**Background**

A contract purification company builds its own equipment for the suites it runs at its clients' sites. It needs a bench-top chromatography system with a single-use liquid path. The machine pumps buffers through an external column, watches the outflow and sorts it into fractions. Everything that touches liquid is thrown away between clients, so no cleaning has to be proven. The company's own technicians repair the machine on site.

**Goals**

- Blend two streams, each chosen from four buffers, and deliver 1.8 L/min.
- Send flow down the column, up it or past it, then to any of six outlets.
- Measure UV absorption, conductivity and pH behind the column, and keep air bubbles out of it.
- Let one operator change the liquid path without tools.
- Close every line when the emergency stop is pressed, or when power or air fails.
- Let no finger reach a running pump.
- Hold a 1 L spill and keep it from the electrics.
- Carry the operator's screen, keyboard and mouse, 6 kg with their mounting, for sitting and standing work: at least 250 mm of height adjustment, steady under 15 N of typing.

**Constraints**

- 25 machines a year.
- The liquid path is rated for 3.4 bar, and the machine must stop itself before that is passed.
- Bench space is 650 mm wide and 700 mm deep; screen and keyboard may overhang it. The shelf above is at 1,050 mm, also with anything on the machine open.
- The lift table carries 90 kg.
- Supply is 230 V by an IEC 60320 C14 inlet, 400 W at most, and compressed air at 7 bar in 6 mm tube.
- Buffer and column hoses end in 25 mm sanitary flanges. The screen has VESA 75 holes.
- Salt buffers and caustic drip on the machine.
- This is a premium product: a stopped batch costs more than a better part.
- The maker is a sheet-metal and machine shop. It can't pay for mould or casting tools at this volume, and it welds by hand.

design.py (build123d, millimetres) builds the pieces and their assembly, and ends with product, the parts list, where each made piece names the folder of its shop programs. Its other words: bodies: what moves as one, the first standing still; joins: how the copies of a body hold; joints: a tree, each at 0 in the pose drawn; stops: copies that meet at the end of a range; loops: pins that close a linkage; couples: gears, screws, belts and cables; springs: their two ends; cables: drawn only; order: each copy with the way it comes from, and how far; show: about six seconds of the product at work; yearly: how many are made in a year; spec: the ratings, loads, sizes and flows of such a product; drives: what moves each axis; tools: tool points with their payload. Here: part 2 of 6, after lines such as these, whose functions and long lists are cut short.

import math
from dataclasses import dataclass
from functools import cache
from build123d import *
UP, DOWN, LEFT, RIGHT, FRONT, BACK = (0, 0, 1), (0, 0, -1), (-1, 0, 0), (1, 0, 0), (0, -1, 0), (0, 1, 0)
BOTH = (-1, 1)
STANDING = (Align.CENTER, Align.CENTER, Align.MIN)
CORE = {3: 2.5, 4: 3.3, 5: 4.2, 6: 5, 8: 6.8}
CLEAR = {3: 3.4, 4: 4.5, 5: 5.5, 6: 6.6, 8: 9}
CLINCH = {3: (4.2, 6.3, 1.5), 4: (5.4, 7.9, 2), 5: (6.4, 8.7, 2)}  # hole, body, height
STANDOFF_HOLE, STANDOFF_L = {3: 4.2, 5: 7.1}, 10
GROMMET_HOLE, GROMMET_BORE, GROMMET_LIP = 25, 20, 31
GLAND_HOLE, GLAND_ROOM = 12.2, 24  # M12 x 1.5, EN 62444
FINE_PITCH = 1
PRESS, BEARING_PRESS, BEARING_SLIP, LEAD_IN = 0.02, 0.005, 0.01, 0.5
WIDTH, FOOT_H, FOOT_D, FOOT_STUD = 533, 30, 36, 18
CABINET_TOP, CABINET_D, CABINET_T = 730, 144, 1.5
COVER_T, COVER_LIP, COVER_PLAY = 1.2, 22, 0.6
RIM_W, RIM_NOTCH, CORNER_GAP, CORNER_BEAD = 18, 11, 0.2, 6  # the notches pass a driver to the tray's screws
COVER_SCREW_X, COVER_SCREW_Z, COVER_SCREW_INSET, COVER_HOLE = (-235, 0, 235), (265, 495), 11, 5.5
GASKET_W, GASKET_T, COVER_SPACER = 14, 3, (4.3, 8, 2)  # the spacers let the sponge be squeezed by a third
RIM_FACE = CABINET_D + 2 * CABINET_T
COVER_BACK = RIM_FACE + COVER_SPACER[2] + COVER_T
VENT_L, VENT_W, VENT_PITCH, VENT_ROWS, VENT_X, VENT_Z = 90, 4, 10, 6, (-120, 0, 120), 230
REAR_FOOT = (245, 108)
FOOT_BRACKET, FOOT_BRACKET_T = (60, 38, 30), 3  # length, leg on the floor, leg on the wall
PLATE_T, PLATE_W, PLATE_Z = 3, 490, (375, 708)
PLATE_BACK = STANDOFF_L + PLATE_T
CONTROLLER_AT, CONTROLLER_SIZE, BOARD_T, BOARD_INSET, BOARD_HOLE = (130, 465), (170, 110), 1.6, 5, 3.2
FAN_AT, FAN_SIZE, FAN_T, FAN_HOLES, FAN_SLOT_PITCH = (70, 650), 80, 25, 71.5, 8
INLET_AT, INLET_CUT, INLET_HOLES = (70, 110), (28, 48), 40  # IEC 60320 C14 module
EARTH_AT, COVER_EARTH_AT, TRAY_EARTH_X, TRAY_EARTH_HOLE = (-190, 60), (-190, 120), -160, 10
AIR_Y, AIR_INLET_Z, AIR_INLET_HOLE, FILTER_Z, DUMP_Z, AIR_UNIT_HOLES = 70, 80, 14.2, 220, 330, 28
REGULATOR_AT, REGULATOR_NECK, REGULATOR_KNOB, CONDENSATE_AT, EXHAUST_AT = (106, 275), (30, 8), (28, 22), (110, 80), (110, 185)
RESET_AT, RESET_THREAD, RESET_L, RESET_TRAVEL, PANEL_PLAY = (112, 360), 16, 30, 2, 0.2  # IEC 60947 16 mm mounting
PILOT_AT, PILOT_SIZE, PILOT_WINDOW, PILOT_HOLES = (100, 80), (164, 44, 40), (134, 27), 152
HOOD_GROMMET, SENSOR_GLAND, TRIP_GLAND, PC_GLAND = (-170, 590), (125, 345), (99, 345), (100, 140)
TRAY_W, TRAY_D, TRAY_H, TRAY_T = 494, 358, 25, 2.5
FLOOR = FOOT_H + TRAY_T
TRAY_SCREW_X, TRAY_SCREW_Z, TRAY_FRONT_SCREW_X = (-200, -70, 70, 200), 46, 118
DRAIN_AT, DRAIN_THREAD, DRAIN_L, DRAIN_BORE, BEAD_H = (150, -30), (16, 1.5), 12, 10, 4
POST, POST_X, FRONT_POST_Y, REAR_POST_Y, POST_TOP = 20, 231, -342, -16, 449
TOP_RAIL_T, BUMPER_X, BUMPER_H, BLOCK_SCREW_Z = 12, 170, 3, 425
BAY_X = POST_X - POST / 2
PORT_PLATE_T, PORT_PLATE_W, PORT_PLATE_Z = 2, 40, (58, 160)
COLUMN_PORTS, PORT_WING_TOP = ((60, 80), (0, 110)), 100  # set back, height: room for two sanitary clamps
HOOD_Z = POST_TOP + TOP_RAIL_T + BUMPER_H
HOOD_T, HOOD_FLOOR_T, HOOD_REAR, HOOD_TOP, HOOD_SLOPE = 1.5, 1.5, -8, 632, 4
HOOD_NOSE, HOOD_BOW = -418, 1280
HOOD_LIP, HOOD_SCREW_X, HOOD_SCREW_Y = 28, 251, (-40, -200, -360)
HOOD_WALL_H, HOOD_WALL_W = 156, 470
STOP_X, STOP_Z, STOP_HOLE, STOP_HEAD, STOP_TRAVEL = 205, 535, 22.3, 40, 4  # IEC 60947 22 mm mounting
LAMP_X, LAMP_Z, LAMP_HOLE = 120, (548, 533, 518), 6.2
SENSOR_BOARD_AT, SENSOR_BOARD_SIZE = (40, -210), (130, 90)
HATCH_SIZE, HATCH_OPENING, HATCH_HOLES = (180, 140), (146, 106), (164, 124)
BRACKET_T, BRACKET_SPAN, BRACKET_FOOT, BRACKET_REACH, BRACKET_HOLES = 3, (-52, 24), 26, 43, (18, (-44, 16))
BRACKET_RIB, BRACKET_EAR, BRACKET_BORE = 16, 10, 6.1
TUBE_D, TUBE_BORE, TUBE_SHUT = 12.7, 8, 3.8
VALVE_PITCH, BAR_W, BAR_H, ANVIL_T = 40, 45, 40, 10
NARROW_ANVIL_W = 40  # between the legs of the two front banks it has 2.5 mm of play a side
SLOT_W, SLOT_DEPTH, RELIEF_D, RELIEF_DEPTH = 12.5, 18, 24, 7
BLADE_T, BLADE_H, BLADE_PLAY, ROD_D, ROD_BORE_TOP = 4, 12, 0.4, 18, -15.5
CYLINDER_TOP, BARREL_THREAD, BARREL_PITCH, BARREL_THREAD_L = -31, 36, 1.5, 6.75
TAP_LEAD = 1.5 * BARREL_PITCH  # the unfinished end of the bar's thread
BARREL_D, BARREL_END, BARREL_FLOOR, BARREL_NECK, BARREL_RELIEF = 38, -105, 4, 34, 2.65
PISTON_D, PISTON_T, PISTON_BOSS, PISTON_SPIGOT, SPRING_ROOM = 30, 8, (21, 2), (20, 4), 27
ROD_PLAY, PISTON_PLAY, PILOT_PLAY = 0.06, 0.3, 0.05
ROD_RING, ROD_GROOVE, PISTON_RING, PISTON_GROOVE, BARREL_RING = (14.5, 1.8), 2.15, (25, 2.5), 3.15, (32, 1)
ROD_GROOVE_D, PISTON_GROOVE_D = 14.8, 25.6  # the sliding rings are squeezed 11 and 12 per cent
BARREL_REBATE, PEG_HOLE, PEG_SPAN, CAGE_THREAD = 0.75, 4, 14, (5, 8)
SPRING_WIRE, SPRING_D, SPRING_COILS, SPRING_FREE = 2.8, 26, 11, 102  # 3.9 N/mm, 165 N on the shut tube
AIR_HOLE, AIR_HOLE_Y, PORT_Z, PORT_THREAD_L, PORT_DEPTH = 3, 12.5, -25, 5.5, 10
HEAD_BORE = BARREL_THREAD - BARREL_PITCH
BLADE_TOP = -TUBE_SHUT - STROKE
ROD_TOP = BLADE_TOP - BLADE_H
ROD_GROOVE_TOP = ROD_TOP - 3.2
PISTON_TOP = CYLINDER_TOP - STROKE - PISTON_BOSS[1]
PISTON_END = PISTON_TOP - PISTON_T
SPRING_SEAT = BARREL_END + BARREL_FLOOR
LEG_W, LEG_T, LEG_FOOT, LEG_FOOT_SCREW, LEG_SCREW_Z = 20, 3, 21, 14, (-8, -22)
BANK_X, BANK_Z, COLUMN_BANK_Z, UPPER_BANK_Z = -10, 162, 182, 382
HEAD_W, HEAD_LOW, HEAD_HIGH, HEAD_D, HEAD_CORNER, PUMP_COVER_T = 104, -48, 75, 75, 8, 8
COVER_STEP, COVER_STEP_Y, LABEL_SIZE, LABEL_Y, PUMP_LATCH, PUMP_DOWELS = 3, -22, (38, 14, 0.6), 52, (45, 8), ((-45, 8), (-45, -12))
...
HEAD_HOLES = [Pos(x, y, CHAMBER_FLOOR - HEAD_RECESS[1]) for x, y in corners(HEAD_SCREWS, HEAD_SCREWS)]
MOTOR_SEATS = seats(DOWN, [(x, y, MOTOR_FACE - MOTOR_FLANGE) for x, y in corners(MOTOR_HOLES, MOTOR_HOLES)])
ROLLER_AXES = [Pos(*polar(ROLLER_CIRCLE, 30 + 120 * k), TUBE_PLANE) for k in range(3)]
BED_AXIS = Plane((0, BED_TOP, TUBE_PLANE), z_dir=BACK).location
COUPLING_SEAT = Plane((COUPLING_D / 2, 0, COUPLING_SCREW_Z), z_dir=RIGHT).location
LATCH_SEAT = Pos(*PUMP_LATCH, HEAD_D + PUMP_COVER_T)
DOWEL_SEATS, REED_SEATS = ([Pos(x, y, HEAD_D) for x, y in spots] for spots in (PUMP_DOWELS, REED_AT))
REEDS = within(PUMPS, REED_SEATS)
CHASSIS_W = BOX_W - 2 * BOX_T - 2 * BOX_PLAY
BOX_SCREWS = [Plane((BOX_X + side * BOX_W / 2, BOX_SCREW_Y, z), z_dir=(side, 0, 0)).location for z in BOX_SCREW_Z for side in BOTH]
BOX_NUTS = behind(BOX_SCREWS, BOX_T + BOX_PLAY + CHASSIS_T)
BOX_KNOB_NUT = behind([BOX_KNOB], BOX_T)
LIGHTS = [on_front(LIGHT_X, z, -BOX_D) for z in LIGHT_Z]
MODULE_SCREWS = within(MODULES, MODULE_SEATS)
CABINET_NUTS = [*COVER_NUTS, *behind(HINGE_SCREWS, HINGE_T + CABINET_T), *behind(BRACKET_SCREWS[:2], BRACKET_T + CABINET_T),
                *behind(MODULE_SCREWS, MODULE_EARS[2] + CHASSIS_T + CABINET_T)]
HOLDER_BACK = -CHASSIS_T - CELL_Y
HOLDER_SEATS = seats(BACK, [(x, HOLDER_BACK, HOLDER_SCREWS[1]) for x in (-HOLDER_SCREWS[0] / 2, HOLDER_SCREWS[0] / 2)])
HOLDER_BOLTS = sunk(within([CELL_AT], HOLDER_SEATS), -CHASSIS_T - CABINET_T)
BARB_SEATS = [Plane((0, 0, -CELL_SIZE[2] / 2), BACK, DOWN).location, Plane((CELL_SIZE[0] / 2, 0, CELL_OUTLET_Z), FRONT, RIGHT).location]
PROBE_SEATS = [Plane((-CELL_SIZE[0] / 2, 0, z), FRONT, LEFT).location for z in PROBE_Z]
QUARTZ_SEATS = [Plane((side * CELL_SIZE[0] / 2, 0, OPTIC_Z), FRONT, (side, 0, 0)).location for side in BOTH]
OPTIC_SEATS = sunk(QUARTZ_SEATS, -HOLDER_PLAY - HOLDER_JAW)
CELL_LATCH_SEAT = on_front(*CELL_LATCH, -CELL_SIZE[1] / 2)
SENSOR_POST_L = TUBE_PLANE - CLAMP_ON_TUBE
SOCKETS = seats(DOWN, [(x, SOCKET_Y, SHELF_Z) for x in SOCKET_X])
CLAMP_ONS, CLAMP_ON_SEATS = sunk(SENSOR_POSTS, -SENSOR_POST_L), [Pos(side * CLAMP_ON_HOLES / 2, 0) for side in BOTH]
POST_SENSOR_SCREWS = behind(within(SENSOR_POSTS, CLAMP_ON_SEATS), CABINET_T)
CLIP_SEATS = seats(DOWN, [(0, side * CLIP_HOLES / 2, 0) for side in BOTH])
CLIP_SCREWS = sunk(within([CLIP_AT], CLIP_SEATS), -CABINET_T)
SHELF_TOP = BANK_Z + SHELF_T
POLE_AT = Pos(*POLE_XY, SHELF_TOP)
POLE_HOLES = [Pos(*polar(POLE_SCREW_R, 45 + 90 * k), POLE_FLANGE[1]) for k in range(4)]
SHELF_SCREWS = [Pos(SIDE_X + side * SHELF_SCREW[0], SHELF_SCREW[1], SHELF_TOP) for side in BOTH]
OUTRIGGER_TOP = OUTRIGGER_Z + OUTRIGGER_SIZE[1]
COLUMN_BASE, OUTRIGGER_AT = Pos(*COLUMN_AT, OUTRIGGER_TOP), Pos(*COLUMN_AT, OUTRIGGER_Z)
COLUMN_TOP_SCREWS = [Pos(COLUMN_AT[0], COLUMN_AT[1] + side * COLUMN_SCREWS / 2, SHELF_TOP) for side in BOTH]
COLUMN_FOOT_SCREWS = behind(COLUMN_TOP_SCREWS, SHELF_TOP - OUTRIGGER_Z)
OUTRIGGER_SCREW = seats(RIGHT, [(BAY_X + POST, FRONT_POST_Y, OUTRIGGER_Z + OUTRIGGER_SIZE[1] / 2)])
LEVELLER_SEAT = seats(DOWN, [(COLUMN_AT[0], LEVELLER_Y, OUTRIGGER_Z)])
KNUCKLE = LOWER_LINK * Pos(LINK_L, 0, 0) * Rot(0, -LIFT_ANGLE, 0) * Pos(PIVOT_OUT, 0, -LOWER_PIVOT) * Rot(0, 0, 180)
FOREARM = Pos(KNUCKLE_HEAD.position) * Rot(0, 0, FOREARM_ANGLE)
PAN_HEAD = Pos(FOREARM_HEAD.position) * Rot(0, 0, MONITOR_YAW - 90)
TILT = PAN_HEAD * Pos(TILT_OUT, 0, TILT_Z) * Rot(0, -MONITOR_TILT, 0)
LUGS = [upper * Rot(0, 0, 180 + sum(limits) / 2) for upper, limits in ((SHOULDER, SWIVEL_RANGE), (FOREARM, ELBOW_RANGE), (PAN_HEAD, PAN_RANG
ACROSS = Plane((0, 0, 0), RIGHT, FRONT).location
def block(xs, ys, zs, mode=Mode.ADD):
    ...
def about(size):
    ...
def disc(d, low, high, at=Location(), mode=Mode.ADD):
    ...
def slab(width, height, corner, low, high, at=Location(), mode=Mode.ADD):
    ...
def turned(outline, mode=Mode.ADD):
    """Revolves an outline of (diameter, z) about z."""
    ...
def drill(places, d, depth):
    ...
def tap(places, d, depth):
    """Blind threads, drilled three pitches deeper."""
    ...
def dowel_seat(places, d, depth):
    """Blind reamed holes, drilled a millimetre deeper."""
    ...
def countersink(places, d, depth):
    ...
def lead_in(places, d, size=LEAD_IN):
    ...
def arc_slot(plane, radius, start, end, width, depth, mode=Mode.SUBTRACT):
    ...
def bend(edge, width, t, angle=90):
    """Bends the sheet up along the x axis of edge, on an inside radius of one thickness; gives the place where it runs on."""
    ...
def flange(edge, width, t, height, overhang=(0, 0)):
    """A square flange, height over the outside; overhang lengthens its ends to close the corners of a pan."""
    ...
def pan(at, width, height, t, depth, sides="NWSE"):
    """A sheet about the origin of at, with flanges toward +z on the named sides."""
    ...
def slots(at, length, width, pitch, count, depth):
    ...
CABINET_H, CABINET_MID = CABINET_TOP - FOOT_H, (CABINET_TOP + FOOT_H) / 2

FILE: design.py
@cache
def make_cabinet():  # its corners are welded shut and ground, but drawn open
    t = CABINET_T
    with BuildPart() as cabinet:
        pan(on_back(0, CABINET_MID, 0), WIDTH, CABINET_H, t, CABINET_D)
        for z, along, inward in ((FOOT_H, RIGHT, UP), (CABINET_TOP, LEFT, DOWN)):  # rims that carry the rear cover's gasket
            flange(Plane((0, CABINET_D, z), along, inward).location, WIDTH - 2 * (t + CORNER_GAP), t, RIM_W)
        with Locations(*[(side * (WIDTH - t) / 2, CABINET_D + t, CABINET_MID) for side in BOTH]):  # the side walls run on to the rims' face
            Box(t, 2 * t, CABINET_H - 2 * (t + CORNER_GAP))
        drill(PUMPS, NOSE_D + 0.5, t)
        drill(within(PUMPS, sunk(HEAD_HOLES, HEAD_HOLES[0].position.Z)) + TRAY_TIES, CLEAR[5], t)
        drill([on_back(x, TRAY_SCREW_Z, RIM_FACE) for x in (*TRAY_SCREW_X, TRAY_EARTH_X)], RIM_NOTCH, t)
        drill(RAIL_TIES, CLEAR[6], t)
        drill(HOLDER_BOLTS + CLIP_SCREWS + PILOT_SCREWS + FAN_SCREWS + AIR_UNIT_SCREWS, CLEAR[4], t)
        drill(POST_SENSOR_SCREWS, CLEAR[3], t)
        drill(CABINET_NUTS, CLINCH[4][0], t)
        drill(INLET_NUTS, CLINCH[3][0], t)
        drill(behind(PLATE_STANDOFFS, 0), STANDOFF_HOLE[5], t)
        drill(behind([EARTH_STUD], 0), 4, t)
        drill(FOOT_BRACKETS, CLEAR[8], t)
        drill([CABLE_ENTRY], GROMMET_HOLE, t)
        drill([*GLAND_SEATS, BLANKING_PLUG], GLAND_HOLE, t)
        drill(sunk(REEDS, HEAD_D), REED_LEAD_HOLE, t)
        drill(behind([TRAY_STUD], -TRAY_T), TRAY_EARTH_HOLE, t)
        drill([AIR_INLET, *VENT_UNIONS], AIR_INLET_HOLE, t)
        drill([REGULATOR], REGULATOR_NECK[0] + PANEL_PLAY, t)
        drill([RESET], RESET_THREAD + PANEL_PLAY, t)
        slab(*PILOT_WINDOW, 3, -t, 0, PILOTS, Mode.SUBTRACT)
        slab(*INLET_CUT, 1, -t, 0, MAINS_INLET, Mode.SUBTRACT)
        slots(FAN, FAN_HOLES - 12, VENT_W, FAN_SLOT_PITCH, 9, t)
    return cabinet.part


@cache
def make_side_rim():
    """TIG-welded along a side wall's edge and to the two bent rims, and ground flush: it closes the gasket's seat."""
    with BuildPart() as rim:
        block((CABINET_T - COVER_SCREW_INSET, RIM_W - COVER_SCREW_INSET), about(CABINET_H - 2 * RIM_W), (-CABINET_T, 0))
        drill([Pos(0, z - CABINET_MID) for z in COVER_SCREW_Z], CLINCH[4][0], CABINET_T)
    return rim.part


@cache
def make_foot_bracket():
    """Welded into a lower corner of the cabinet, it ties the floor to the side wall and leads a rear foot's load up that wall."""
    t, (length, floor_leg, wall_leg) = FOOT_BRACKET_T, FOOT_BRACKET
    wall = WIDTH / 2 - CABINET_T - REAR_FOOT[0]
    with BuildPart() as bracket:
        block((wall - floor_leg, wall - 2 * t), about(length), (0, t))
        flange(Pos(wall - 2 * t, 0) * Rot(0, 0, -90), length, t, wall_leg)
        drill([Pos(0, 0, t)], CLEAR[8], t)
    return bracket.part


@cache
def make_rear_cover():
    lap = 2 * (COVER_T + COVER_PLAY)
    with BuildPart() as cover:
        pan(on_front(0, CABINET_MID, COVER_BACK), WIDTH + lap, CABINET_H + lap, COVER_T, COVER_LIP)
        drill(COVER_SCREWS, COVER_HOLE, COVER_T)
        drill(behind([COVER_STUD], 0), 4, COVER_T)
        for x in VENT_X:
            slots(on_back(x, VENT_Z, COVER_BACK), VENT_L, VENT_W, VENT_PITCH, VENT_ROWS, COVER_T)
    return cover.part


@cache
def make_cover_gasket():
    """Closed-cell sponge, stuck to the cabinet's rim. What runs in under the cover's lip stops at it, and drains down outside."""
    width, height = WIDTH - 2 * COVER_SCREW_INSET, CABINET_H - 2 * COVER_SCREW_INSET
    with BuildPart() as gasket:
        with BuildSketch(Plane(on_back(0, CABINET_MID, RIM_FACE))):
            RectangleRounded(width + GASKET_W, height + GASKET_W, 3)
            RectangleRounded(width - GASKET_W, height - GASKET_W, 3, mode=Mode.SUBTRACT)
        extrude(amount=GASKET_T)
        drill(sunk(COVER_SPACERS, -GASKET_T), COVER_SPACER[1], GASKET_T)
    return gasket.part


@cache
def make_gear_plate():
    with BuildPart() as plate:
        slab(PLATE_W, PLATE_Z[1] - PLATE_Z[0], 4, 0, PLATE_T, on_back(0, sum(PLATE_Z) / 2, STANDOFF_L))
        drill(PLATE_SCREWS, CLEAR[5], PLATE_T)
        drill(RAIL_NUTS, CLINCH[5][0], PLATE_T)
        drill(DRIVER_NUTS, CLINCH[4][0], PLATE_T)
        drill(behind(CONTROLLER_STANDOFFS, 0), STANDOFF_HOLE[3], PLATE_T)
        drill([on_back(*HOOD_GROMMET, PLATE_BACK)], GROMMET_LIP + 5, PLATE_T)
    return plate.part


def bare_board(size):
    with BuildPart() as board:
        Box(*size, BOARD_T, align=STANDING)
        drill(sunk(board_holes(size), -BOARD_T), BOARD_HOLE, BOARD_T)
    return board.part


@cache
def make_controller_board():
    return bare_board(CONTROLLER_SIZE)


@cache
def make_sensor_board():
    return bare_board(SENSOR_BOARD_SIZE)


# ================================================================ frame


@cache
def make_base_tray():  # a drip tray: its corners are seal-welded and its screws set in sealant, but drawn open
    with BuildPart() as tray:
        pan(Pos(0, -TRAY_D / 2, FOOT_H), TRAY_W, TRAY_D, TRAY_T, TRAY_H)
        drill(POST_BOLTS + FOOT_NUTS[:2], CLEAR[8], TRAY_T)
        drill(BANK_SCREWS + LEAK_SCREW, CLEAR[5], TRAY_T)
        drill(TRAY_NUTS, CLINCH[5][0], TRAY_T)
        drill(behind([TRAY_STUD], 0), 4, TRAY_T)
        drill([DRAIN], DRAIN_THREAD[0] + PANEL_PLAY, TRAY_T)
    return tray.part


def post(at, screws, bolts=()):
    with BuildPart() as bar:
        Box(POST, POST, POST_TOP - FLOOR, align=STANDING)
        tap(behind([Location()], 0), 8, 16)
        tap([Pos(0, 0, POST_TOP - FLOOR)], 6, 16)
        drill(seen_from(at, screws), CLEAR[5], POST)
        if bolts:
            drill(seen_from(at, bolts), CLEAR[6], POST)
    return bar.part


@cache
def make_left_post():
    return post(POSTS[0], UPPER_BAR_SCREWS[:2] + LOWER_BAR_SCREWS[:2])


@cache
def make_arm_post():
    return post(POSTS[2], AIR_BAR_SCREWS[:2], OUTRIGGER_SCREW)


@cache
def make_right_post():
    return post(POSTS[3], AIR_BAR_SCREWS[2:])


@cache
def make_front_rail():
    with BuildPart() as rail:
        Box(2 * POST_X + POST, POST, TOP_RAIL_T, align=STANDING)
        countersink(seen_from(FRONT_RAIL_AT, FRAME_SCREWS[::2] + [CORNER_SCREW]), 6, TOP_RAIL_T)
    return rail.part


@cache
def make_side_rail():
    with BuildPart() as rail:
        block(about(POST), (FRONT_POST_Y + POST / 2, 0), (0, TOP_RAIL_T))
        countersink([Pos(0, REAR_POST_Y, TOP_RAIL_T)], 6, TOP_RAIL_T)
        tap(seats(BACK, [(0, 0, TOP_RAIL_T / 2)]), 6, RAIL_TIE_THREAD)
    return rail.part


@cache
def make_corner_block():
    with BuildPart() as corner:
        Box(POST, POST, POST_TOP - UPPER_BANK_Z, align=STANDING)
        tap([Pos(0, 0, POST_TOP - UPPER_BANK_Z)], 6, 16)
        tap(seen_from(CORNER_AT, [BLOCK_SCREW]), 5, 10)
    return corner.part


@cache
def make_port_plate():
    (low, high), half = PORT_PLATE_Z, PORT_PLATE_W / 2
    wing = COLUMN_PORTS[0][0] + half
    with BuildPart() as plate:
        with BuildSketch() as outline:
            Polygon((-half, low), (wing, low), (wing, PORT_WING_TOP), (half, PORT_WING_TOP), (half, high), (-half, high), align=None)
            fillet(outline.vertices(), 3)
            with Locations(*[(back + way * half, z) for (back, z), way in zip(COLUMN_PORTS, (1, -1))]):
                SlotCenterToCenter(PORT_PLATE_W, SLOT_W, mode=Mode.SUBTRACT)
        extrude(amount=PORT_PLATE_T)
        drill(seen_from(PORT_PLATE_AT, PORT_PLATE_SCREWS), CLEAR[4], PORT_PLATE_T)
    return plate.part


# ================================================================ hood

BOW_CENTRE, BOW_INSIDE = HOOD_NOSE + HOOD_BOW, HOOD_BOW - HOOD_T
HOOD_SKIRT = HOOD_Z + HOOD_FLOOR_T


def bow_y(x, radius=BOW_INSIDE):
    return BOW_CENTRE - math.sqrt(radius**2 - x**2)


def bowed_outline(half, rear, corner, nose):
    with BuildLine() as edge:
        Polyline((-half, corner), (-half, rear), (half, rear), (half, corner))
        ThreePointArc((half, corner), (0, nose), (-half, corner))
    make_face(edge.edges())


@cache
def make_hood_shell():
    t, half, front = HOOD_T, WIDTH / 2 - 2 * HOOD_T, bow_y(WIDTH / 2)
    corner, nose = ((y - HOOD_REAR) / math.cos(math.radians(HOOD_SLOPE)) for y in (front, bow_y(0)))
    eaves = [(HOOD_ROOF * Pos(0, y, -2 * t)).position for y in (0, corner)]
    with BuildPart() as shell:
        with BuildSketch(Plane(HOOD_ROOF)):
            bowed_outline(half, 0, corner, nose)
        extrude(amount=-t)
        for side in BOTH:
            bend(HOOD_ROOF * Pos(side * half, corner / 2) * Rot(0, 0, -90 * side) * Rot(0, 180, 0), -corner, t)
            with BuildSketch(Plane.YZ.offset(side * (WIDTH - t) / 2)):
                Polygon(*[(p.Y, p.Z) for p in eaves], *[(p.Y, HOOD_SKIRT + 2 * t) for p in eaves[::-1]], align=None)
            extrude(amount=t / 2, both=True)
            foot = Plane((side * WIDTH / 2, (eaves[0].Y + eaves[1].Y) / 2, HOOD_SKIRT + 2 * t), (0, side, 0), (-side, 0, 0))
            flange(foot.location, eaves[0].Y - eaves[1].Y, t, HOOD_LIP)
        drill(SHELL_NUTS, CLINCH[4][0], t + 0.1)
    return shell.part


@cache
def make_hood_front():
    sweep_angle = 2 * math.degrees(math.asin(WIDTH / 2 / HOOD_BOW))
    with BuildPart() as front:
        with BuildSketch(Plane(Pos(0, BOW_CENTRE, HOOD_Z) * Rot(0, 0, -90 - sweep_angle / 2) * Rot(90, 0, 0))):
            with Locations((BOW_INSIDE, 0)):
                Rectangle(HOOD_T, HOOD_TOP - HOOD_Z, align=Align.MIN)
        revolve(axis=Axis((0, BOW_CENTRE, 0), UP), revolution_arc=sweep_angle)
        split(bisect_by=Plane(HOOD_ROOF), keep=Keep.BOTTOM)
        drill([STOP_AT], STOP_HOLE, 2 * HOOD_T)
        drill(LAMPS, LAMP_HOLE, 2 * HOOD_T)
    return front.part


@cache
def make_hood_floor():
    t, half, rear = HOOD_FLOOR_T, WIDTH / 2 - 2 * HOOD_T, HOOD_REAR - 2 - 2 * HOOD_FLOOR_T
    with BuildPart() as floor:
        with BuildSketch(Plane.XY.offset(HOOD_Z)):
            bowed_outline(half, rear, bow_y(half) + 0.5, bow_y(0) + 0.5)
        extrude(amount=t)
        flange(Pos(0, rear, HOOD_Z), HOOD_WALL_W, t, HOOD_WALL_H)
        drill(FLOOR_SCREWS, CLEAR[4], t)
        drill(FLOOR_NUTS, CLINCH[4][0], t)
        slab(*HATCH_OPENING, 8, t, 2 * t, HATCH, Mode.SUBTRACT)
        drill(behind([HOOD_STUD], 0), 4, t)
        drill([HOOD_WALL_GROMMET], GROMMET_HOLE, CABINET_T)
    return floor.part


@cache
def make_board_hatch():
    """It drops out of the hood's floor with the sensor board on it."""
    with BuildPart() as hatch:
        slab(*HATCH_SIZE, 8, 0, HOOD_FLOOR_T)
        drill(HATCH_SEATS, CLEAR[4], HOOD_FLOOR_T)
        drill(behind(board_holes(SENSOR_BOARD_SIZE), 0), STANDOFF_HOLE[3], HOOD_FLOOR_T)
    return hatch.part


@cache
def make_strut_bracket():
    """Its long foot spreads the strut's push over the sheet."""
    t, (tail, nose), top = BRACKET_T, BRACKET_SPAN, BRACKET_REACH + BRACKET_EAR
    with BuildPart() as bracket:
        block((2 * t, BRACKET_FOOT), BRACKET_SPAN, (0, t))
        bend(Pos(2 * t, (tail + nose) / 2) * Rot(0, 0, 90), nose - tail, t)
        with BuildSketch(Plane.YZ) as ear:
            Polygon((tail, 2 * t), (nose, 2 * t), (nose, BRACKET_RIB), (BRACKET_EAR, top), (-BRACKET_EAR, top), (-nose, BRACKET_RIB), (tail, BRACKET_RIB), align=None)
            fillet([v for v in ear.vertices() if v.Y > 2 * t + 1], 5)
        extrude(amount=t)
        drill(BRACKET_HOLE_SEATS, CLEAR[4], t)
        drill([BRACKET_PIVOT], BRACKET_BORE, t)
    return bracket.part


# ================================================================ pinch valves


def valve_bar(bank):
    """The body of a bank: a slot for each tube, a guide for each blade, and the head of each cylinder."""
    block(bank.span, about(BAR_W), (-BAR_H, 0))
    stations = [Pos(x, 0, 0) for x in bank.valves]
    with Locations(*[(x, 0, -SLOT_DEPTH / 2) for x in bank.valves + bank.slots]):
        Box(SLOT_W, BAR_W, SLOT_DEPTH, mode=Mode.SUBTRACT)
    drill(stations, RELIEF_D, RELIEF_DEPTH)
    with BuildSketch() as guides:
        with Locations(*stations):
            SlotCenterToCenter(ROD_D, BLADE_T + BLADE_PLAY)
    extrude(guides.sketch, ROD_BORE_TOP - 0.5, mode=Mode.SUBTRACT)
    drill(behind(stations, BAR_H), BARREL_THREAD, BARREL_THREAD_L)
    drill(behind(stations, BAR_H), HEAD_BORE, BAR_H + CYLINDER_TOP)
    heads = behind(stations, -CYLINDER_TOP)
    drill(heads, ROD_D, ROD_BORE_TOP - CYLINDER_TOP)
    lead_in(heads, ROD_D)
    drill(behind([Pos(x, AIR_HOLE_Y, 0) for x in bank.valves], -CYLINDER_TOP), AIR_HOLE, PORT_Z - CYLINDER_TOP)
    drill(within(stations, [AIR_PORT]), 5, PORT_THREAD_L)
    drill(within(stations, [AIR_PORT]), CORE[5], PORT_DEPTH)
    tap([Pos(x, 0, 0) for x in bank.clamps], 6, 12)


@cache
def make_outlet_bar():
    with BuildPart() as bar:
        valve_bar(OUTLET)
        tap(sunk(within(legs(OUTLET), LEG_HOLES), LEG_T), 4, 8)
        tap(FACE_SEATS, 3, 7)
    return bar.part


@cache
def make_column_bar():
    with BuildPart() as bar:
        valve_bar(COLUMNS)
        tap(sunk(within(legs(COLUMNS), LEG_HOLES), LEG_T), 4, 8)
    return bar.part


@cache
def make_inlet_bar():
    with BuildPart() as bar:
        valve_bar(INLET)
        tap(seen_from(INLETS_AT[0], sunk(UPPER_BAR_SCREWS, POST)), 5, 12)
        tap([END_KNOB_SEAT], 6, 14)
    return bar.part


@cache
def make_air_bar():
    with BuildPart() as bar:
        valve_bar(AIR)
        tap(seen_from(AIR_AT, sunk(AIR_BAR_SCREWS, POST)), 5, 12)
        tap(seen_from(AIR_AT, sunk(PORT_PLATE_SCREWS, PORT_PLATE_T)), 4, 10)
        tap(seen_from(AIR_AT, sunk(SHELF_SCREWS, SHELF_T)), 6, 12)
    return bar.part


def anvil(bank, width=BAR_W):
    """The bar that the tubes are pinched against; it comes off by hand to load them."""
    with BuildPart() as bar:
        block(bank.anvil, about(width), (0, ANVIL_T))
        drill([Pos(x, 0, ANVIL_T) for x in bank.clamps], CLEAR[6], ANVIL_T)
    return bar.part


@cache
def make_outlet_anvil():
    return anvil(OUTLET, NARROW_ANVIL_W)


@cache
def make_column_anvil():
    return anvil(COLUMNS, NARROW_ANVIL_W)


@cache
def make_inlet_anvil():
    return anvil(INLET)


@cache
def make_air_anvil():
    return anvil(AIR)


def leg(height):
    with BuildPart() as strip:
        block(about(LEG_W), (-LEG_T, 0), (2 * LEG_T - height, ANVIL_T))
        flange(Plane((0, -LEG_T, 2 * LEG_T - height), RIGHT, BACK).location, LEG_W, LEG_T, LEG_T + LEG_FOOT)
        drill(LEG_HOLES, CLEAR[4], LEG_T)
        drill([Pos(0, LEG_FOOT_SCREW, LEG_T - height)], CLINCH[5][0], LEG_T)
    return strip.part


@cache
def make_short_leg():
    return leg(BANK_Z - FLOOR)


@cache
def make_tall_leg():
    return leg(COLUMN_BANK_Z - FLOOR)


BARREL_THREAD_Z = (BARREL_THREAD_L - TAP_LEAD - BAR_H, -BAR_H - 0.35)
BARREL_PILOT, BARREL_PILOT_END = HEAD_BORE - PILOT_PLAY, BARREL_THREAD_Z[0] + BARREL_PITCH / 2
BARREL_SHOULDER = BARREL_THREAD_Z[1] - BARREL_RELIEF


@cache
def make_valve_barrel():
    """Its nose centres in the bar's bore. A fitter's M5 screw through its floor cages plunger and spring while it is screwed in or out."""
    rebate = CYLINDER_TOP - BARREL_REBATE
    with BuildPart() as barrel:
        turned([(0, CYLINDER_TOP), (BARREL_RING[0], CYLINDER_TOP), (BARREL_RING[0], rebate), (BARREL_PILOT, rebate),
                (BARREL_PILOT, BARREL_PILOT_END), (BARREL_THREAD, BARREL_THREAD_Z[0]), (BARREL_THREAD, BARREL_THREAD_Z[1]),
                (BARREL_NECK, BARREL_THREAD_Z[1]), (BARREL_NECK, BARREL_SHOULDER), (BARREL_D, BARREL_SHOULDER),
                (BARREL_D, BARREL_END + 1), (BARREL_D - 2, BARREL_END), (0, BARREL_END)])
        mouth = [Pos(0, 0, CYLINDER_TOP)]
        drill(mouth, PISTON_D, CYLINDER_TOP - PISTON_END)
        drill(mouth, SPRING_ROOM, CYLINDER_TOP - SPRING_SEAT)
        lead_in(mouth, PISTON_D)
        drill([Pos(side * PEG_SPAN / 2, 0, SPRING_SEAT) for side in BOTH], PEG_HOLE, BARREL_FLOOR)  # vents, and the peg spanner's grip
        drill([Pos(0, 0, SPRING_SEAT)], CLEAR[CAGE_THREAD[0]], BARREL_FLOOR)
    return barrel.part

PISTON_GROOVE_TOP = PISTON_TOP - (PISTON_T - PISTON_GROOVE) / 2


@cache
def make_valve_plunger():
    rod, piston = ROD_D - ROD_PLAY, PISTON_D - PISTON_PLAY
    with BuildPart() as plunger:
        turned([(0, BLADE_TOP), (rod, BLADE_TOP), (rod, ROD_GROOVE_TOP), (ROD_GROOVE_D, ROD_GROOVE_TOP), (ROD_GROOVE_D, ROD_GROOVE_TOP - ROD_GROOVE),
                (rod, ROD_GROOVE_TOP - ROD_GROOVE), (rod, PISTON_TOP + PISTON_BOSS[1]), (PISTON_BOSS[0], PISTON_TOP + PISTON_BOSS[1]),
                (PISTON_BOSS[0], PISTON_TOP), (piston, PISTON_TOP), (piston, PISTON_GROOVE_TOP), (PISTON_GROOVE_D, PISTON_GROOVE_TOP),
                (PISTON_GROOVE_D, PISTON_GROOVE_TOP - PISTON_GROOVE), (piston, PISTON_GROOVE_TOP - PISTON_GROOVE),
                (piston, PISTON_END + LEAD_IN), (piston - 2 * LEAD_IN, PISTON_END), (PISTON_SPIGOT[0], PISTON_END),
                (PISTON_SPIGOT[0], PISTON_END - PISTON_SPIGOT[1] + LEAD_IN), (PISTON_SPIGOT[0] - 2 * LEAD_IN, PISTON_END - PISTON_SPIGOT[1]),
                (0, PISTON_END - PISTON_SPIGOT[1])])
        with BuildSketch(Plane.YZ):  # the blade is what is left of the rod's end
            with Locations((0, ROD_TOP)):
                Rectangle(ROD_D + 2, BLADE_H + 1, align=(Align.CENTER, Align.MIN))
                SlotOverall(2 * BLADE_H, BLADE_T, rotation=90, mode=Mode.SUBTRACT)
        extrude(amount=ROD_D, both=True, mode=Mode.SUBTRACT)
        tap(behind([Location()], PISTON_SPIGOT[1] - PISTON_END), *CAGE_THREAD)
    return plunger.part


@cache
def make_valve_spring():
    return make_ring(SPRING_D - 2 * SPRING_WIRE, SPRING_D, PISTON_END - SPRING_SEAT)


# ================================================================ pumps


@cache
def make_bearing_housing():
    """Its seat is H7: the shaft slides in by hand with both bearings on it, and no force goes through their balls."""
    with BuildPart() as housing:
        slab(MOTOR, MOTOR, 6, MOTOR_FACE, -CABINET_T)
        turned([(0, -CABINET_T), (NOSE_D, -CABINET_T), (NOSE_D, NOSE_END - LEAD_IN), (NOSE_D - 2 * LEAD_IN, NOSE_END), (0, NOSE_END)])
        nose, rear = [Pos(0, 0, NOSE_END)], behind([Location()], -MOTOR_FACE)
        drill(nose, HOUSING_BORE, NOSE_END - MOTOR_FACE)
        drill(nose, SHAFT_BEARING[2] + BEARING_SLIP, NOSE_END - BEARING_AT + SHAFT_FLOAT)
        lead_in(nose, SHAFT_BEARING[2] + BEARING_SLIP)
        drill(rear, MOTOR_PILOT[0] + 0.1, MOTOR_PILOT[1] + 0.5)
        tap(sunk(MOTOR_SEATS, MOTOR_FLANGE), 5, 12)
        tap([Pos(x, y, -CABINET_T) for x, y in corners(HEAD_SCREWS, HEAD_SCREWS)], 5, 13)
    return housing.part


def head_outline(low, high):
    slab(HEAD_W, HEAD_HIGH - HEAD_LOW, HEAD_CORNER, low, high, Pos(0, (HEAD_HIGH + HEAD_LOW) / 2))


def tee_outline(stem, wing, low, shoulder, top):
    return [(-stem / 2, low), (stem / 2, low), (stem / 2, shoulder), (wing / 2, shoulder), (wing / 2, top),
            (-wing / 2, top), (-wing / 2, shoulder), (-stem / 2, shoulder)]


@cache
def make_pump_body():
    with BuildPart() as body:
        head_outline(0, HEAD_D)
        with BuildSketch(Plane.XY.offset(CHAMBER_FLOOR)) as chamber:
            Polygon(*tee_outline(CHAMBER_W, BED_WING + 2 * BED_PLAY, CHAMBER_LOW, TRACK_R, BED_ROOF), align=None)
            fillet([v for v in chamber.vertices() if v.Y != TRACK_R or abs(v.X) > CHAMBER_W / 2], POCKET_R)
            fillet([v for v in chamber.vertices() if abs(v.Y - TRACK_R) < 0.01 and abs(abs(v.X) - CHAMBER_W / 2) < 0.01], 3.5)
        extrude(amount=HEAD_D - CHAMBER_FLOOR, mode=Mode.SUBTRACT)
        for side in BOTH:  # the tube's collars bear on the mouths of these channels, so that it can't creep
            block([side * TUBE_R + x for x in about(CHANNEL_W)], (HEAD_LOW, CHAMBER_LOW + 2 * POCKET_R), (TUBE_PLANE - TUBE_D / 2, HEAD_D), Mode.SUBTRACT)
        block(about(BED_SLOT), (BED_ROOF, HEAD_HIGH), (TUBE_PLANE - BED_SLOT / 2, HEAD_D), Mode.SUBTRACT)
        rear = behind([Location()], 0)
        drill(rear, SHAFT_SEAL[1], CHAMBER_FLOOR)
        drill(rear, NOSE_D + 0.1, NOSE_END)
        lead_in(rear, NOSE_D + 0.1)
        with BuildSketch() as groove:  # the seal lies round the nose and all four screws
            Circle(HEAD_RING[0] / 2 + HEAD_GROOVE[0])
            Circle(HEAD_RING[0] / 2, mode=Mode.SUBTRACT)
        extrude(groove.sketch, HEAD_GROOVE[1], mode=Mode.SUBTRACT)
        drill(sunk(HEAD_HOLES, -HEAD_RECESS[1]), *HEAD_RECESS)
        drill(HEAD_HOLES, CLEAR[5], CHAMBER_FLOOR)
        tap(sunk([LATCH_SEAT], PUMP_COVER_T), 5, 14)
        dowel_seat(DOWEL_SEATS, DOWEL_HOLE, 10)
        drill(REED_SEATS, REED_HOLE, HEAD_D)
        drill(behind(REED_SEATS, HEAD_D), *LEAD_BUSH_ROOM)
    return body.part


BED_STEM, RAMP_ANGLE = CHAMBER_W - 2 * BED_PLAY, 90 - TRACK_ARC / 2
RAMP_X, RAMP_Y = polar(TRACK_R, RAMP_ANGLE)
BED_LOW = RAMP_Y - (BED_STEM / 2 - RAMP_X) / math.tan(math.radians(RAMP_ANGLE))


def bed_outline(sketch):
    Polygon(*tee_outline(BED_STEM, BED_WING, BED_LOW, TRACK_R, BED_TOP), align=None)
    fillet([v for v in sketch.vertices() if abs(v.X) == BED_WING / 2], POCKET_R + 0.5)
    fillet([v for v in sketch.vertices() if abs(v.Y - TRACK_R) < 0.01 and abs(v.X) < CHAMBER_W / 2], 3.5)


@cache
def make_pump_bed():
    """At each end its track ramps away on the tangent to a rounded horn, so that a roller shuts and frees the tube gently.

    Its cheek and the cover's carry the rotor's flanges on to the track. Between them, 21.2 mm apart, the squeezed tube can drift
    2 mm at most, and its bore stays 1.2 mm inside the rollers' faces.
    """
    with BuildPart() as bed:
        with BuildSketch(Plane.XY.offset(CHAMBER_FLOOR + BED_PLAY)) as cheek:
            bed_outline(cheek)
            Circle(CHEEK_R, mode=Mode.SUBTRACT)
            fillet(cheek.vertices().group_by(Axis.Y)[0], HORN_R)
        extrude(amount=CHEEK_Z[0] - CHAMBER_FLOOR - BED_PLAY)
        with BuildSketch(Plane.XY.offset(CHEEK_Z[0])) as track:
            bed_outline(track)
            with BuildLine():
                Polyline((RAMP_X, RAMP_Y), (BED_STEM / 2, BED_LOW), (-BED_STEM / 2, BED_LOW), (-RAMP_X, RAMP_Y))
                ThreePointArc((-RAMP_X, RAMP_Y), (0, TRACK_R), (RAMP_X, RAMP_Y))
            make_face(mode=Mode.SUBTRACT)
            fillet(track.vertices().group_by(Axis.Y)[0], HORN_R)
        extrude(amount=HEAD_D - BED_PLAY - CHEEK_Z[0])
        drill([BED_AXIS], 8, BED_THREAD_L)
        drill([BED_AXIS], CORE[8], BED_HOLE_L)
    return bed.part


@cache
def make_bed_screw():
    """Its origin is on top of the bed. The collar bears under the body's roof, and the knurled knob on it."""
    collar, neck = BED_LIFT, BED_ROOF - BED_TOP
    knob = HEAD_HIGH - BED_TOP + BED_PLAY
    tip = collar - BED_SCREW_L
    with BuildPart() as screw:
        turned([(0, tip), (6.2, tip), (8, tip + 0.9), (8, collar - BED_RELIEF[1]), (BED_RELIEF[0], collar - BED_RELIEF[1]),
                (BED_RELIEF[0], collar), (BED_COLLAR[0], collar), (BED_COLLAR[0], neck), (8, neck), (8, knob),
                (BED_KNOB[0], knob), (BED_KNOB[0], knob + BED_KNOB[1] - 1), (BED_KNOB[0] - 2, knob + BED_KNOB[1]), (0, knob + BED_KNOB[1])])
    return screw.part


@cache
def make_pump_cover():
    top = HEAD_D + PUMP_COVER_T
    with BuildPart() as cover:
        head_outline(HEAD_D, top)
        chamfer(cover.edges().group_by(Axis.Z)[-1], 2)
        block(about(HEAD_W), (HEAD_LOW, COVER_STEP_Y), (top - COVER_STEP, top), Mode.SUBTRACT)
        slab(*LABEL_SIZE[:2], 3.5, top - LABEL_SIZE[2], top, Pos(0, LABEL_Y), Mode.SUBTRACT)
        drill([LATCH_SEAT], CLEAR[5], PUMP_COVER_T)
        drill(sunk(DOWEL_SEATS, -PUMP_COVER_T), 4.1, PUMP_COVER_T)
        drill(behind(REED_SEATS, 0), REED_HOLE, MAGNET[1])
        cheek = TRACK_R - CHEEK_PLAY - CHEEK_R  # it stands in the track, beside the rollers, and keeps the tube on them
        arc_slot(Plane.XY.offset(CHEEK_Z[1]), CHEEK_R + cheek / 2, *CHEEK_ARC, cheek, HEAD_D - CHEEK_Z[1], Mode.ADD)
        chamfer(cover.edges().group_by(Axis.Z)[0], LEAD_IN)
        for side in BOTH:  # keepers fill the channels over the tube, so that no finger gets in
            block([side * TUBE_R + x for x in about(CHANNEL_W - 2 * BED_PLAY)], (HEAD_LOW, CHAMBER_LOW), (KEEPER_TIP, HEAD_D))
    return cover.part


COLLAR_Z = BEARING_AT + SHAFT_BEARING[3]


@cache
def make_pump_shaft():
    seat, collar, end = SHAFT_BEARING[0] + BEARING_PRESS, SHAFT_COLLAR[0], ROTOR_BORE - 0.03  # the seats are k5
    with BuildPart() as shaft:
        turned([(0, TANG_AT), (seat - 1, TANG_AT), (seat, TANG_AT + LEAD_IN), (seat, COLLAR_Z), (collar, COLLAR_Z), (collar, COLLAR_Z + SHAFT_COLLAR[1]),
                (seat, COLLAR_Z + SHAFT_COLLAR[1]), (seat, ROTOR_AT - 0.3), (seat - 0.6, ROTOR_AT), (end, ROTOR_AT), (end, SHAFT_END - LEAD_IN),
                (end - 1, SHAFT_END), (0, SHAFT_END)])
        for side in BOTH:
            block((side * TANG_T / 2, side * seat), about(seat), (TANG_AT, TANG_AT + TANG_L), Mode.SUBTRACT)
        with BuildSketch(Plane.YZ.offset(ROTOR_BORE / 2 - KEY_SEAT)):
            with Locations((0, KEY_AT)):
                SlotOverall(KEY_L, KEY_W, rotation=90)
        extrude(amount=KEY_W, mode=Mode.SUBTRACT)
        tap([Pos(0, 0, SHAFT_END)], 4, 10)
    return shaft.part


@cache
def make_pump_rotor():
    low, high = ROTOR_AT, ROTOR_AT + ROTOR_L
    with BuildPart() as rotor:
        disc(ROTOR_D, low, high)
        turned([(ROTOR_HUB, low + ROTOR_FLANGE), (ROTOR_D, low + ROTOR_FLANGE), (ROTOR_D, high - ROTOR_FLANGE), (ROTOR_HUB, high - ROTOR_FLANGE)], Mode.SUBTRACT)
        drill([Pos(0, 0, high)], ROTOR_BORE, ROTOR_L)
        drill([Pos(0, 0, high)], *ROTOR_RECESS)
        block((0, ROTOR_BORE / 2 + KEY_WAY), about(KEY_W), (low, high), Mode.SUBTRACT)
        drill(sunk(ROLLER_AXES, -ROTOR_L / 2), ROLLER_PIN[0] - PRESS, ROTOR_L)
    return rotor.part


@cache
def make_pump_roller():
    half, bore, seat = ROLLER_L / 2, ROLLER_BEARING[2] - BEARING_PRESS, ROLLER_L / 2 - ROLLER_BEARING[3]
    with BuildPart() as roller:
        turned([(bore + 0.6, -half), (ROLLER_D - 1, -half), (ROLLER_D, LEAD_IN - half), (ROLLER_D, half - LEAD_IN), (ROLLER_D - 1, half),
                (bore + 0.6, half), (bore, half - 0.3), (bore, seat), (ROLLER_BORE, seat), (ROLLER_BORE, -seat), (bore, -seat), (bore, 0.3 - half)])
    return roller.part


@cache
def make_coupling():
    low, high = COUPLING_Z
    with BuildPart() as coupling:
        turned([(0, low), (COUPLING_D - 1, low), (COUPLING_D, low + LEAD_IN), (COUPLING_D, high - LEAD_IN), (COUPLING_D - 1, high), (0, high)])
        drill(behind([Location()], -low), MOTOR_SHAFT[0] + 0.02, COUPLING_WEB[0] - low)
        lead_in(behind([Location()], -low), MOTOR_SHAFT[0] + 0.02)
        block(about(TANG_T + COUPLING_PLAY), about(COUPLING_D), (COUPLING_WEB[1], high), Mode.SUBTRACT)
        drill([COUPLING_SEAT], 5, COUPLING_D / 2)
    return coupling.part


# ================================================================ sensors


@cache
def make_sensor_chassis():
    """The shelf at its foot holds the sockets of the three throw-away sensors, mouths down; their plugs hang free under the box."""
    low, high = SHELF_Z + 2 * CHASSIS_T, BOX_Z[1] - CHASSIS_INSET
    with BuildPart() as chassis:
        pan(on_front(BOX_X, (low + high) / 2), CHASSIS_W, high - low, CHASSIS_T, CHASSIS_D, "WE")
        flange(Plane((SOCKET_X[1], 0, low), LEFT, FRONT).location, SOCKET_SHELF[0], CHASSIS_T, SOCKET_SHELF[1])
        drill(SOCKETS, SOCKET_THREAD[0] + PANEL_PLAY, CHASSIS_T)
        drill(sunk(MODULE_SCREWS, MODULE_EARS[2]) + sunk(HOLDER_BOLTS, CABINET_T), CLEAR[4], CHASSIS_T)
        drill(BOX_NUTS, CLINCH[4][0], CHASSIS_T)
        span = SENSOR_GLAND[0] - TRIP_GLAND[0]
        slots(on_front(TRIP_GLAND[0] + span / 2, TRIP_GLAND[1], -CHASSIS_T), span + GLAND_ROOM, GLAND_ROOM, 0, 1, CHASSIS_T)
    return chassis.part


@cache
def make_photometer_cover():
    low, high = BOX_SPLIT + BOX_GAP / 2, BOX_Z[1]
    with BuildPart() as cover:
        pan(on_back(BOX_X, (low + high) / 2, -BOX_D), BOX_W, high - low, BOX_T, BOX_D, "NWE")
        drill(BOX_SCREWS[2:], CLEAR[4], BOX_T)
        drill(BOX_KNOB_NUT, CLINCH[4][0], BOX_T)
        for light in LIGHTS:
            slab(*LIGHT_SIZE, 1, -BOX_T, 0, light, Mode.SUBTRACT)
    return cover.part


@cache
def make_cell_cover():
    low, high = BOX_Z[0], BOX_SPLIT - BOX_GAP / 2
    with BuildPart() as cover:
        pan(on_back(BOX_X, (low + high) / 2, -BOX_D), BOX_W, high - low, BOX_T, BOX_D, "WSE")
        with BuildSketch(Plane.YZ.offset(BOX_X)):  # it hangs by these hooks on its two loosened screws
            with Locations((BOX_SCREW_Y, BOX_SCREW_Z[0] - BOX_HOOK / 2)):
                SlotCenterToCenter(BOX_HOOK, CLEAR[4], rotation=90)
            with Locations((BOX_SCREW_Y / 2, BOX_SCREW_Z[0] - BOX_HOOK)):
                SlotCenterToCenter(-BOX_SCREW_Y, CLEAR[4])
        extrude(amount=BOX_W / 2, both=True, mode=Mode.SUBTRACT)
        with BuildSketch(Plane.XY.offset(low)):  # notches for the cell's tubes, the sensors' leads and their plugs
            with Locations((CELL_X, 0)):
                SlotCenterToCenter(-2 * CELL_Y, TUBE_NOTCH, rotation=90)
            for x, end in zip(END_NOTCHES, (Align.MAX, Align.MIN)):
                with Locations((x, 0)):
                    RectangleRounded(BOX_W / 2, TUBE_NOTCH - 2 * CELL_Y, 4, align=(end, Align.CENTER))
        extrude(amount=BOX_T, mode=Mode.SUBTRACT)
    return cover.part


@cache
def make_flow_cell():
    """Liquid rises past both probes and through the light path, and carries air out at the top. Two shoulders set the windows' gap."""
    with BuildPart() as cell:
        Box(*CELL_SIZE)
        drill(BARB_SEATS[:1], CELL_BORE, CELL_SIZE[2] / 2 + CELL_OUTLET_Z)
        drill(BARB_SEATS[1:], CELL_BORE, CELL_OUTLET_L)
        drill(BARB_SEATS, BARB_THREAD, CELL_THREAD_L)
        drill(PROBE_SEATS, PROBE_THREAD, PROBE_THREAD_L)
        drill(PROBE_SEATS, PROBE_THREAD - FINE_PITCH, PROBE_THREAD_L + 2)
        drill(QUARTZ_SEATS, QUARTZ_LOCK[0], QUARTZ_LOCK[1] + 1.5 * FINE_PITCH)
        drill(QUARTZ_SEATS, QUARTZ_LOCK[0] - FINE_PITCH, QUARTZ_SHOULDER)
        drill(sunk(QUARTZ_SEATS, QUARTZ_SHOULDER), *QUARTZ_REBATE)
        drill(QUARTZ_SEATS[1:], QUARTZ_D + 0.1, CELL_SIZE[0])
        drill([CELL_LATCH_SEAT], CLEAR[4], CELL_SIZE[1])
    return cell.part


@cache
def make_cell_holder():
    """Its jaws hold the two fibre heads in line with the cell's windows."""
    width, jaws = HOLDER_MOUTH + 2 * HOLDER_JAW, [OPTIC_Z + z for z in about(HOLDER_W)]
    with BuildPart() as holder:
        block(about(width), (CELL_SIZE[1] / 2, HOLDER_BACK), (HOLDER_FOOT, jaws[1]))
        for side in BOTH:
            block((side * HOLDER_MOUTH / 2, side * width / 2), about(CELL_SIZE[1]), jaws)
        drill(OPTIC_SEATS, 6, HOLDER_JAW)
        drill(HOLDER_SEATS, 4, HOLDER_BACK - CELL_SIZE[1] / 2)
        drill(sunk([CELL_LATCH_SEAT], CELL_SIZE[1]), 4, HOLDER_BACK - CELL_SIZE[1] / 2)
    return holder.part


@cache
def make_sensor_post():
    with BuildPart() as spacer:
        slab(*CLAMP_ON[:2], 3, 0, SENSOR_POST_L)
        drill(sunk(CLAMP_ON_SEATS, -SENSOR_POST_L), CLEAR[3], SENSOR_POST_L)
    return spacer.part


@cache
def make_mixer_clip():
    length, width, height = CLIP_SIZE
    with BuildPart() as clip:
        with BuildSketch(Plane.YZ):
            Rectangle(width, height, align=(Align.CENTER, Align.MIN))
            with Locations((0, TUBE_PLANE)):
                Circle(MIXER_D / 2, mode=Mode.SUBTRACT)
                SlotCenterToCenter(2 * CLIP_SLIT[1], CLIP_SLIT[0], rotation=90, mode=Mode.SUBTRACT)
            Polygon((-CLIP_MOUTH / 2, TUBE_PLANE), (CLIP_MOUTH / 2, TUBE_PLANE), (CLIP_MOUTH / 2, height - 4), (CLIP_MOUTH / 2 + 2, height),
                    (-CLIP_MOUTH / 2 - 2, height), (-CLIP_MOUTH / 2, height - 4), align=None, mode=Mode.SUBTRACT)
        extrude(amount=length / 2, both=True)
        tap(CLIP_SEATS, 4, 12)
    return clip.part


# ================================================================ monitor arm


@cache
def make_pole_shelf():
    left, right, y = POLE_XY[0] - SHELF_PAD / 2, BAY_X - 0.5, POLE_XY[1]
    with BuildPart() as shelf:
        with BuildSketch(Plane.XY.offset(BANK_Z)) as outline:
            Polygon((left, SHELF_REAR), (left, y), (right, y), (right, SHELF_REAR), align=None)
            with Locations(POLE_XY):
                Circle(SHELF_PAD / 2)
            fillet([v for v in outline.vertices() if y + 1 < v.Y < SHELF_REAR and v.X > POLE_XY[0]], 8)
        extrude(amount=SHELF_T, dir=UP)
        drill(SHELF_SCREWS, CLEAR[6], SHELF_T)
        countersink(COLUMN_TOP_SCREWS, 6, SHELF_T)
        drill(sunk(within([POLE_AT], POLE_HOLES), POLE_FLANGE[1]), 5, SHELF_T)
    return shelf.part


@cache
def make_arm_column():
    with BuildPart() as column:
        Box(COLUMN, COLUMN, BANK_Z - OUTRIGGER_TOP, align=STANDING)
        tap(seen_from(COLUMN_BASE, sunk(COLUMN_TOP_SCREWS, SHELF_T) + sunk(COLUMN_FOOT_SCREWS, OUTRIGGER_SIZE[1])), 6, 17)
    return column.part


@cache
def make_outrigger():
    width, height = OUTRIGGER_SIZE
    with BuildPart() as bar:
        block(about(width), (OUTRIGGER_FRONT - COLUMN_AT[1], FRONT_POST_Y + POST / 2 - COLUMN_AT[1]), (0, height))
        drill(seen_from(OUTRIGGER_AT, COLUMN_FOOT_SCREWS), CLEAR[6], height)
        tap(seen_from(OUTRIGGER_AT, sunk(OUTRIGGER_SCREW, POST)), 6, 17)
        tap(seen_from(OUTRIGGER_AT, LEVELLER_SEAT), 8, 17)
    return bar.part


def swivel_socket(top):
    """The lower half of a swivel: the seat for its pin, and the stop lug, which lies toward +x of top."""
    drill([top], PIN_D, PIN_SOCKET)
    lead_in([top], PIN_D)
    arc_slot(Plane(top), LUG_R, *about(LUG_ARC), LUG_W, LUG_H, Mode.ADD)


def lug_sweep(limits):
    """The middle line of the slot that the lug runs in, in degrees; the slot's round ends stand off the lug by 0.1."""
    return LUG_ARC + limits[1] - limits[0] - 2 * math.degrees((LUG_PLAY - 0.1) / LUG_R)


def swivel_bore(top, limits):
    """The upper half of a swivel: the bore for the bush, the web that the nut bears on, and the stop slot, away from the load."""
    mouth = behind([Location()], -BUSH_FLANGE)
    drill(mouth, BUSH_D, SWIVEL_WEB[0] - BUSH_FLANGE)
    lead_in(mouth, BUSH_D)
    drill([Pos(0, 0, top)], SWIVEL_HOLE, top)
    drill([Pos(0, 0, top)], NUT_ROOM, top - SWIVEL_WEB[1])
    underside, ends, width, depth = Plane((0, 0, BUSH_FLANGE), LEFT, UP), about(lug_sweep(limits)), LUG_W + 2 * LUG_PLAY, LUG_H + 0.5 - BUSH_FLANGE
    arc_slot(underside, LUG_R, *ends, width, depth)
    with Locations(*[underside.location * Rot(0, 0, end) for end in ends]):  # its ends run square into the bore
        Box(LUG_R, width, depth, align=(Align.MIN, Align.CENTER, Align.MIN), mode=Mode.SUBTRACT)


def keyhole(reach, low, high, twin=False):
    """A barrel with a tongue toward +x, or with twin a beam to a second barrel."""
    with BuildSketch(Plane.XY.offset(low)) as plan:
        Rectangle(reach, TONGUE_W, align=(Align.MIN, Align.CENTER))
        with Locations(*[(0, 0), (reach, 0)][: 1 + twin]):
            Circle(ARM_D / 2)
        fillet([v for v in plan.vertices() if abs(abs(v.Y) - TONGUE_W / 2) < 0.01 and v.X < reach - 1], TONGUE_BLEND)
    extrude(plan.sketch, high - low)


def trim_tongue(top, slope):
    """Rounds the tongue about its two pivots and bores them; above, it falls toward the upper one at slope."""
    edge, touch = PIVOT_OUT + TONGUE_R, Vector(PIVOT_OUT, UPPER_PIVOT) + Vector(polar(TONGUE_R, 90 - slope))
    root = ARM_D / 2 + 1
    ridge = touch.Y + (touch.X - root) * math.tan(math.radians(slope))
    with BuildSketch(Plane.XZ) as waste:
        with BuildLine():
            Polyline(touch, (root, ridge), (root, top), (edge + 1, top), (edge + 1, BUSH_FLANGE), (PIVOT_OUT, BUSH_FLANGE))
            RadiusArc((PIVOT_OUT, BUSH_FLANGE), (edge, LOWER_PIVOT), -TONGUE_R)
            Line((edge, LOWER_PIVOT), (edge, UPPER_PIVOT))
            RadiusArc((edge, UPPER_PIVOT), touch, -TONGUE_R)
        make_face()
    extrude(waste.sketch, ARM_D, both=True, mode=Mode.SUBTRACT)
    drill([Pos(PIVOT_OUT, -TONGUE_W / 2, z) * ACROSS for z in (LOWER_PIVOT, UPPER_PIVOT)], PIVOT_BUSH[0], TONGUE_W)


SHOULDER_TONGUE = UPPER_PIVOT + 15


@cache
def make_arm_pole():
    height, (foot, thick) = POLE_TOP - SHELF_TOP, POLE_FLANGE
    with BuildPart() as pole:
        turned([(0, 0), (foot, 0), (foot, thick - 1), (foot - 2, thick), (ARM_D, thick), (ARM_D, height - LEAD_IN), (ARM_D - 1, height), (0, height)])
        swivel_socket(POLE_AT.inverse() * LUGS[0])
        drill(POLE_HOLES, CLEAR[5], thick)
    return pole.part


@cache
def make_arm_shoulder():
    with BuildPart() as shoulder:
        disc(ARM_D, BUSH_FLANGE, SHOULDER_TOP)
        fillet(shoulder.edges().group_by(Axis.Z)[-1], DOME_R)
        keyhole(PIVOT_OUT + TONGUE_R, BUSH_FLANGE, SHOULDER_TONGUE)
        trim_tongue(SHOULDER_TONGUE + 1, TONGUE_SLOPE)
        swivel_bore(SHOULDER_TOP, SWIVEL_RANGE)
        with BuildSketch():  # the fork for the gas spring's eye
            with Locations((SPRING_SLOT[1] + ARM_D / 2, 0)):
                SlotOverall(ARM_D, SPRING_SLOT[0])
        extrude(amount=SPRING_SLOT[2], mode=Mode.SUBTRACT)
    return shoulder.part


@cache
def make_arm_knuckle():
    with BuildPart() as knuckle:
        disc(ARM_D, BUSH_FLANGE, KNUCKLE_TOP)
        keyhole(PIVOT_OUT + TONGUE_R, BUSH_FLANGE, UPPER_PIVOT + TONGUE_R)
        trim_tongue(KNUCKLE_TOP, 0)
        swivel_socket(KNUCKLE.inverse() * LUGS[1])
    return knuckle.part


def link(width, ledge, guard, pins, bolts=()):
    """A channel with its web on top. Its cheeks reach ledge below the pivots, and run on by guard as thin skirts."""
    r, skirt = LINK_R, ledge + guard
    with BuildPart() as channel:
        with BuildSketch(Plane.YZ.offset(-r)) as section:
            with Locations((0, (r - skirt) / 2)):
                Rectangle(width, r + skirt)
            fillet(section.vertices().group_by(Axis.Y)[-1], LINK_EDGE)
        extrude(amount=LINK_L + 2 * r)
        with BuildSketch(Plane.XZ):
            with Locations((LINK_L / 2, 0)):
                SlotCenterToCenter(LINK_L, 2 * r)
            if guard:
                Polygon((0, 0), polar(r, 235), (2 * r, -skirt), (LINK_L - 2 * r, -skirt), (LINK_L + polar(r, 305)[0], polar(r, 305)[1]), (LINK_L, 0), align=None)
        extrude(amount=width, both=True, mode=Mode.INTERSECT)
        block((-r, LINK_L + r), about(LINK_ROOM), (-skirt, r - LINK_WEB), Mode.SUBTRACT)
        if guard:
            block((-r, LINK_L + r), about(GUARD_ROOM), (-skirt, -ledge), Mode.SUBTRACT)
        for ends in ((-r, LINK_SETBACK), (LINK_L - LINK_SETBACK, LINK_L + r)):
            block(ends, about(LINK_ROOM), (0, r), Mode.SUBTRACT)
        drill([Pos(x, -width / 2, 0) * ACROSS for x in pins], PIVOT_PIN - PRESS, width)
        for x in bolts:
            drill([Pos(x, -width / 2, 0) * ACROSS], PIVOT_PIN + LIFT_BOLT_PLAY, width)
    return channel.part


@cache
def make_upper_link():
    """Its ledges meet the lower link at both ends of the lift; its skirts keep fingers out of the gap that closes there."""
    return link(UPPER_LINK_W, UPPER_SKIRT, GUARD_H, (SPRING_AT, LINK_L), (0,))


@cache
def make_lower_link():
    return link(LOWER_LINK_W, LINK_R, 0, (0, LINK_L))


@cache
def make_forearm():
    with BuildPart() as forearm:
        keyhole(FOREARM_L, BUSH_FLANGE, FOREARM_TOP, twin=True)
        swivel_bore(FOREARM_TOP, ELBOW_RANGE)
        swivel_socket(FOREARM.inverse() * LUGS[2])
        with BuildSketch():
            with Locations((FOREARM_L / 2, 0)):
                SlotOverall(FOREARM_L - ARM_D - 6, FOREARM_SLOT)
        extrude(amount=FOREARM_TOP, mode=Mode.SUBTRACT)
    return forearm.part


@cache
def make_pan_head():
    tilt = PAN_HEAD.inverse() * TILT * Pos(0, -TONGUE_W / 2, 0)
    with BuildPart() as head:
        disc(ARM_D, BUSH_FLANGE, PAN_TOP)
        keyhole(TILT_OUT + TILT_TONGUE[0], TILT_TONGUE[1], PAN_TOP)
        swivel_bore(PAN_TOP, PAN_RANGE)
        drill([tilt * ACROSS], TILT_BOLT, TONGUE_W)
        drill([tilt * Pos(TILT_STOP_R, 0, 0) * ACROSS], TILT_STOP_PIN[0] - PRESS, TONGUE_W)
    return head.part
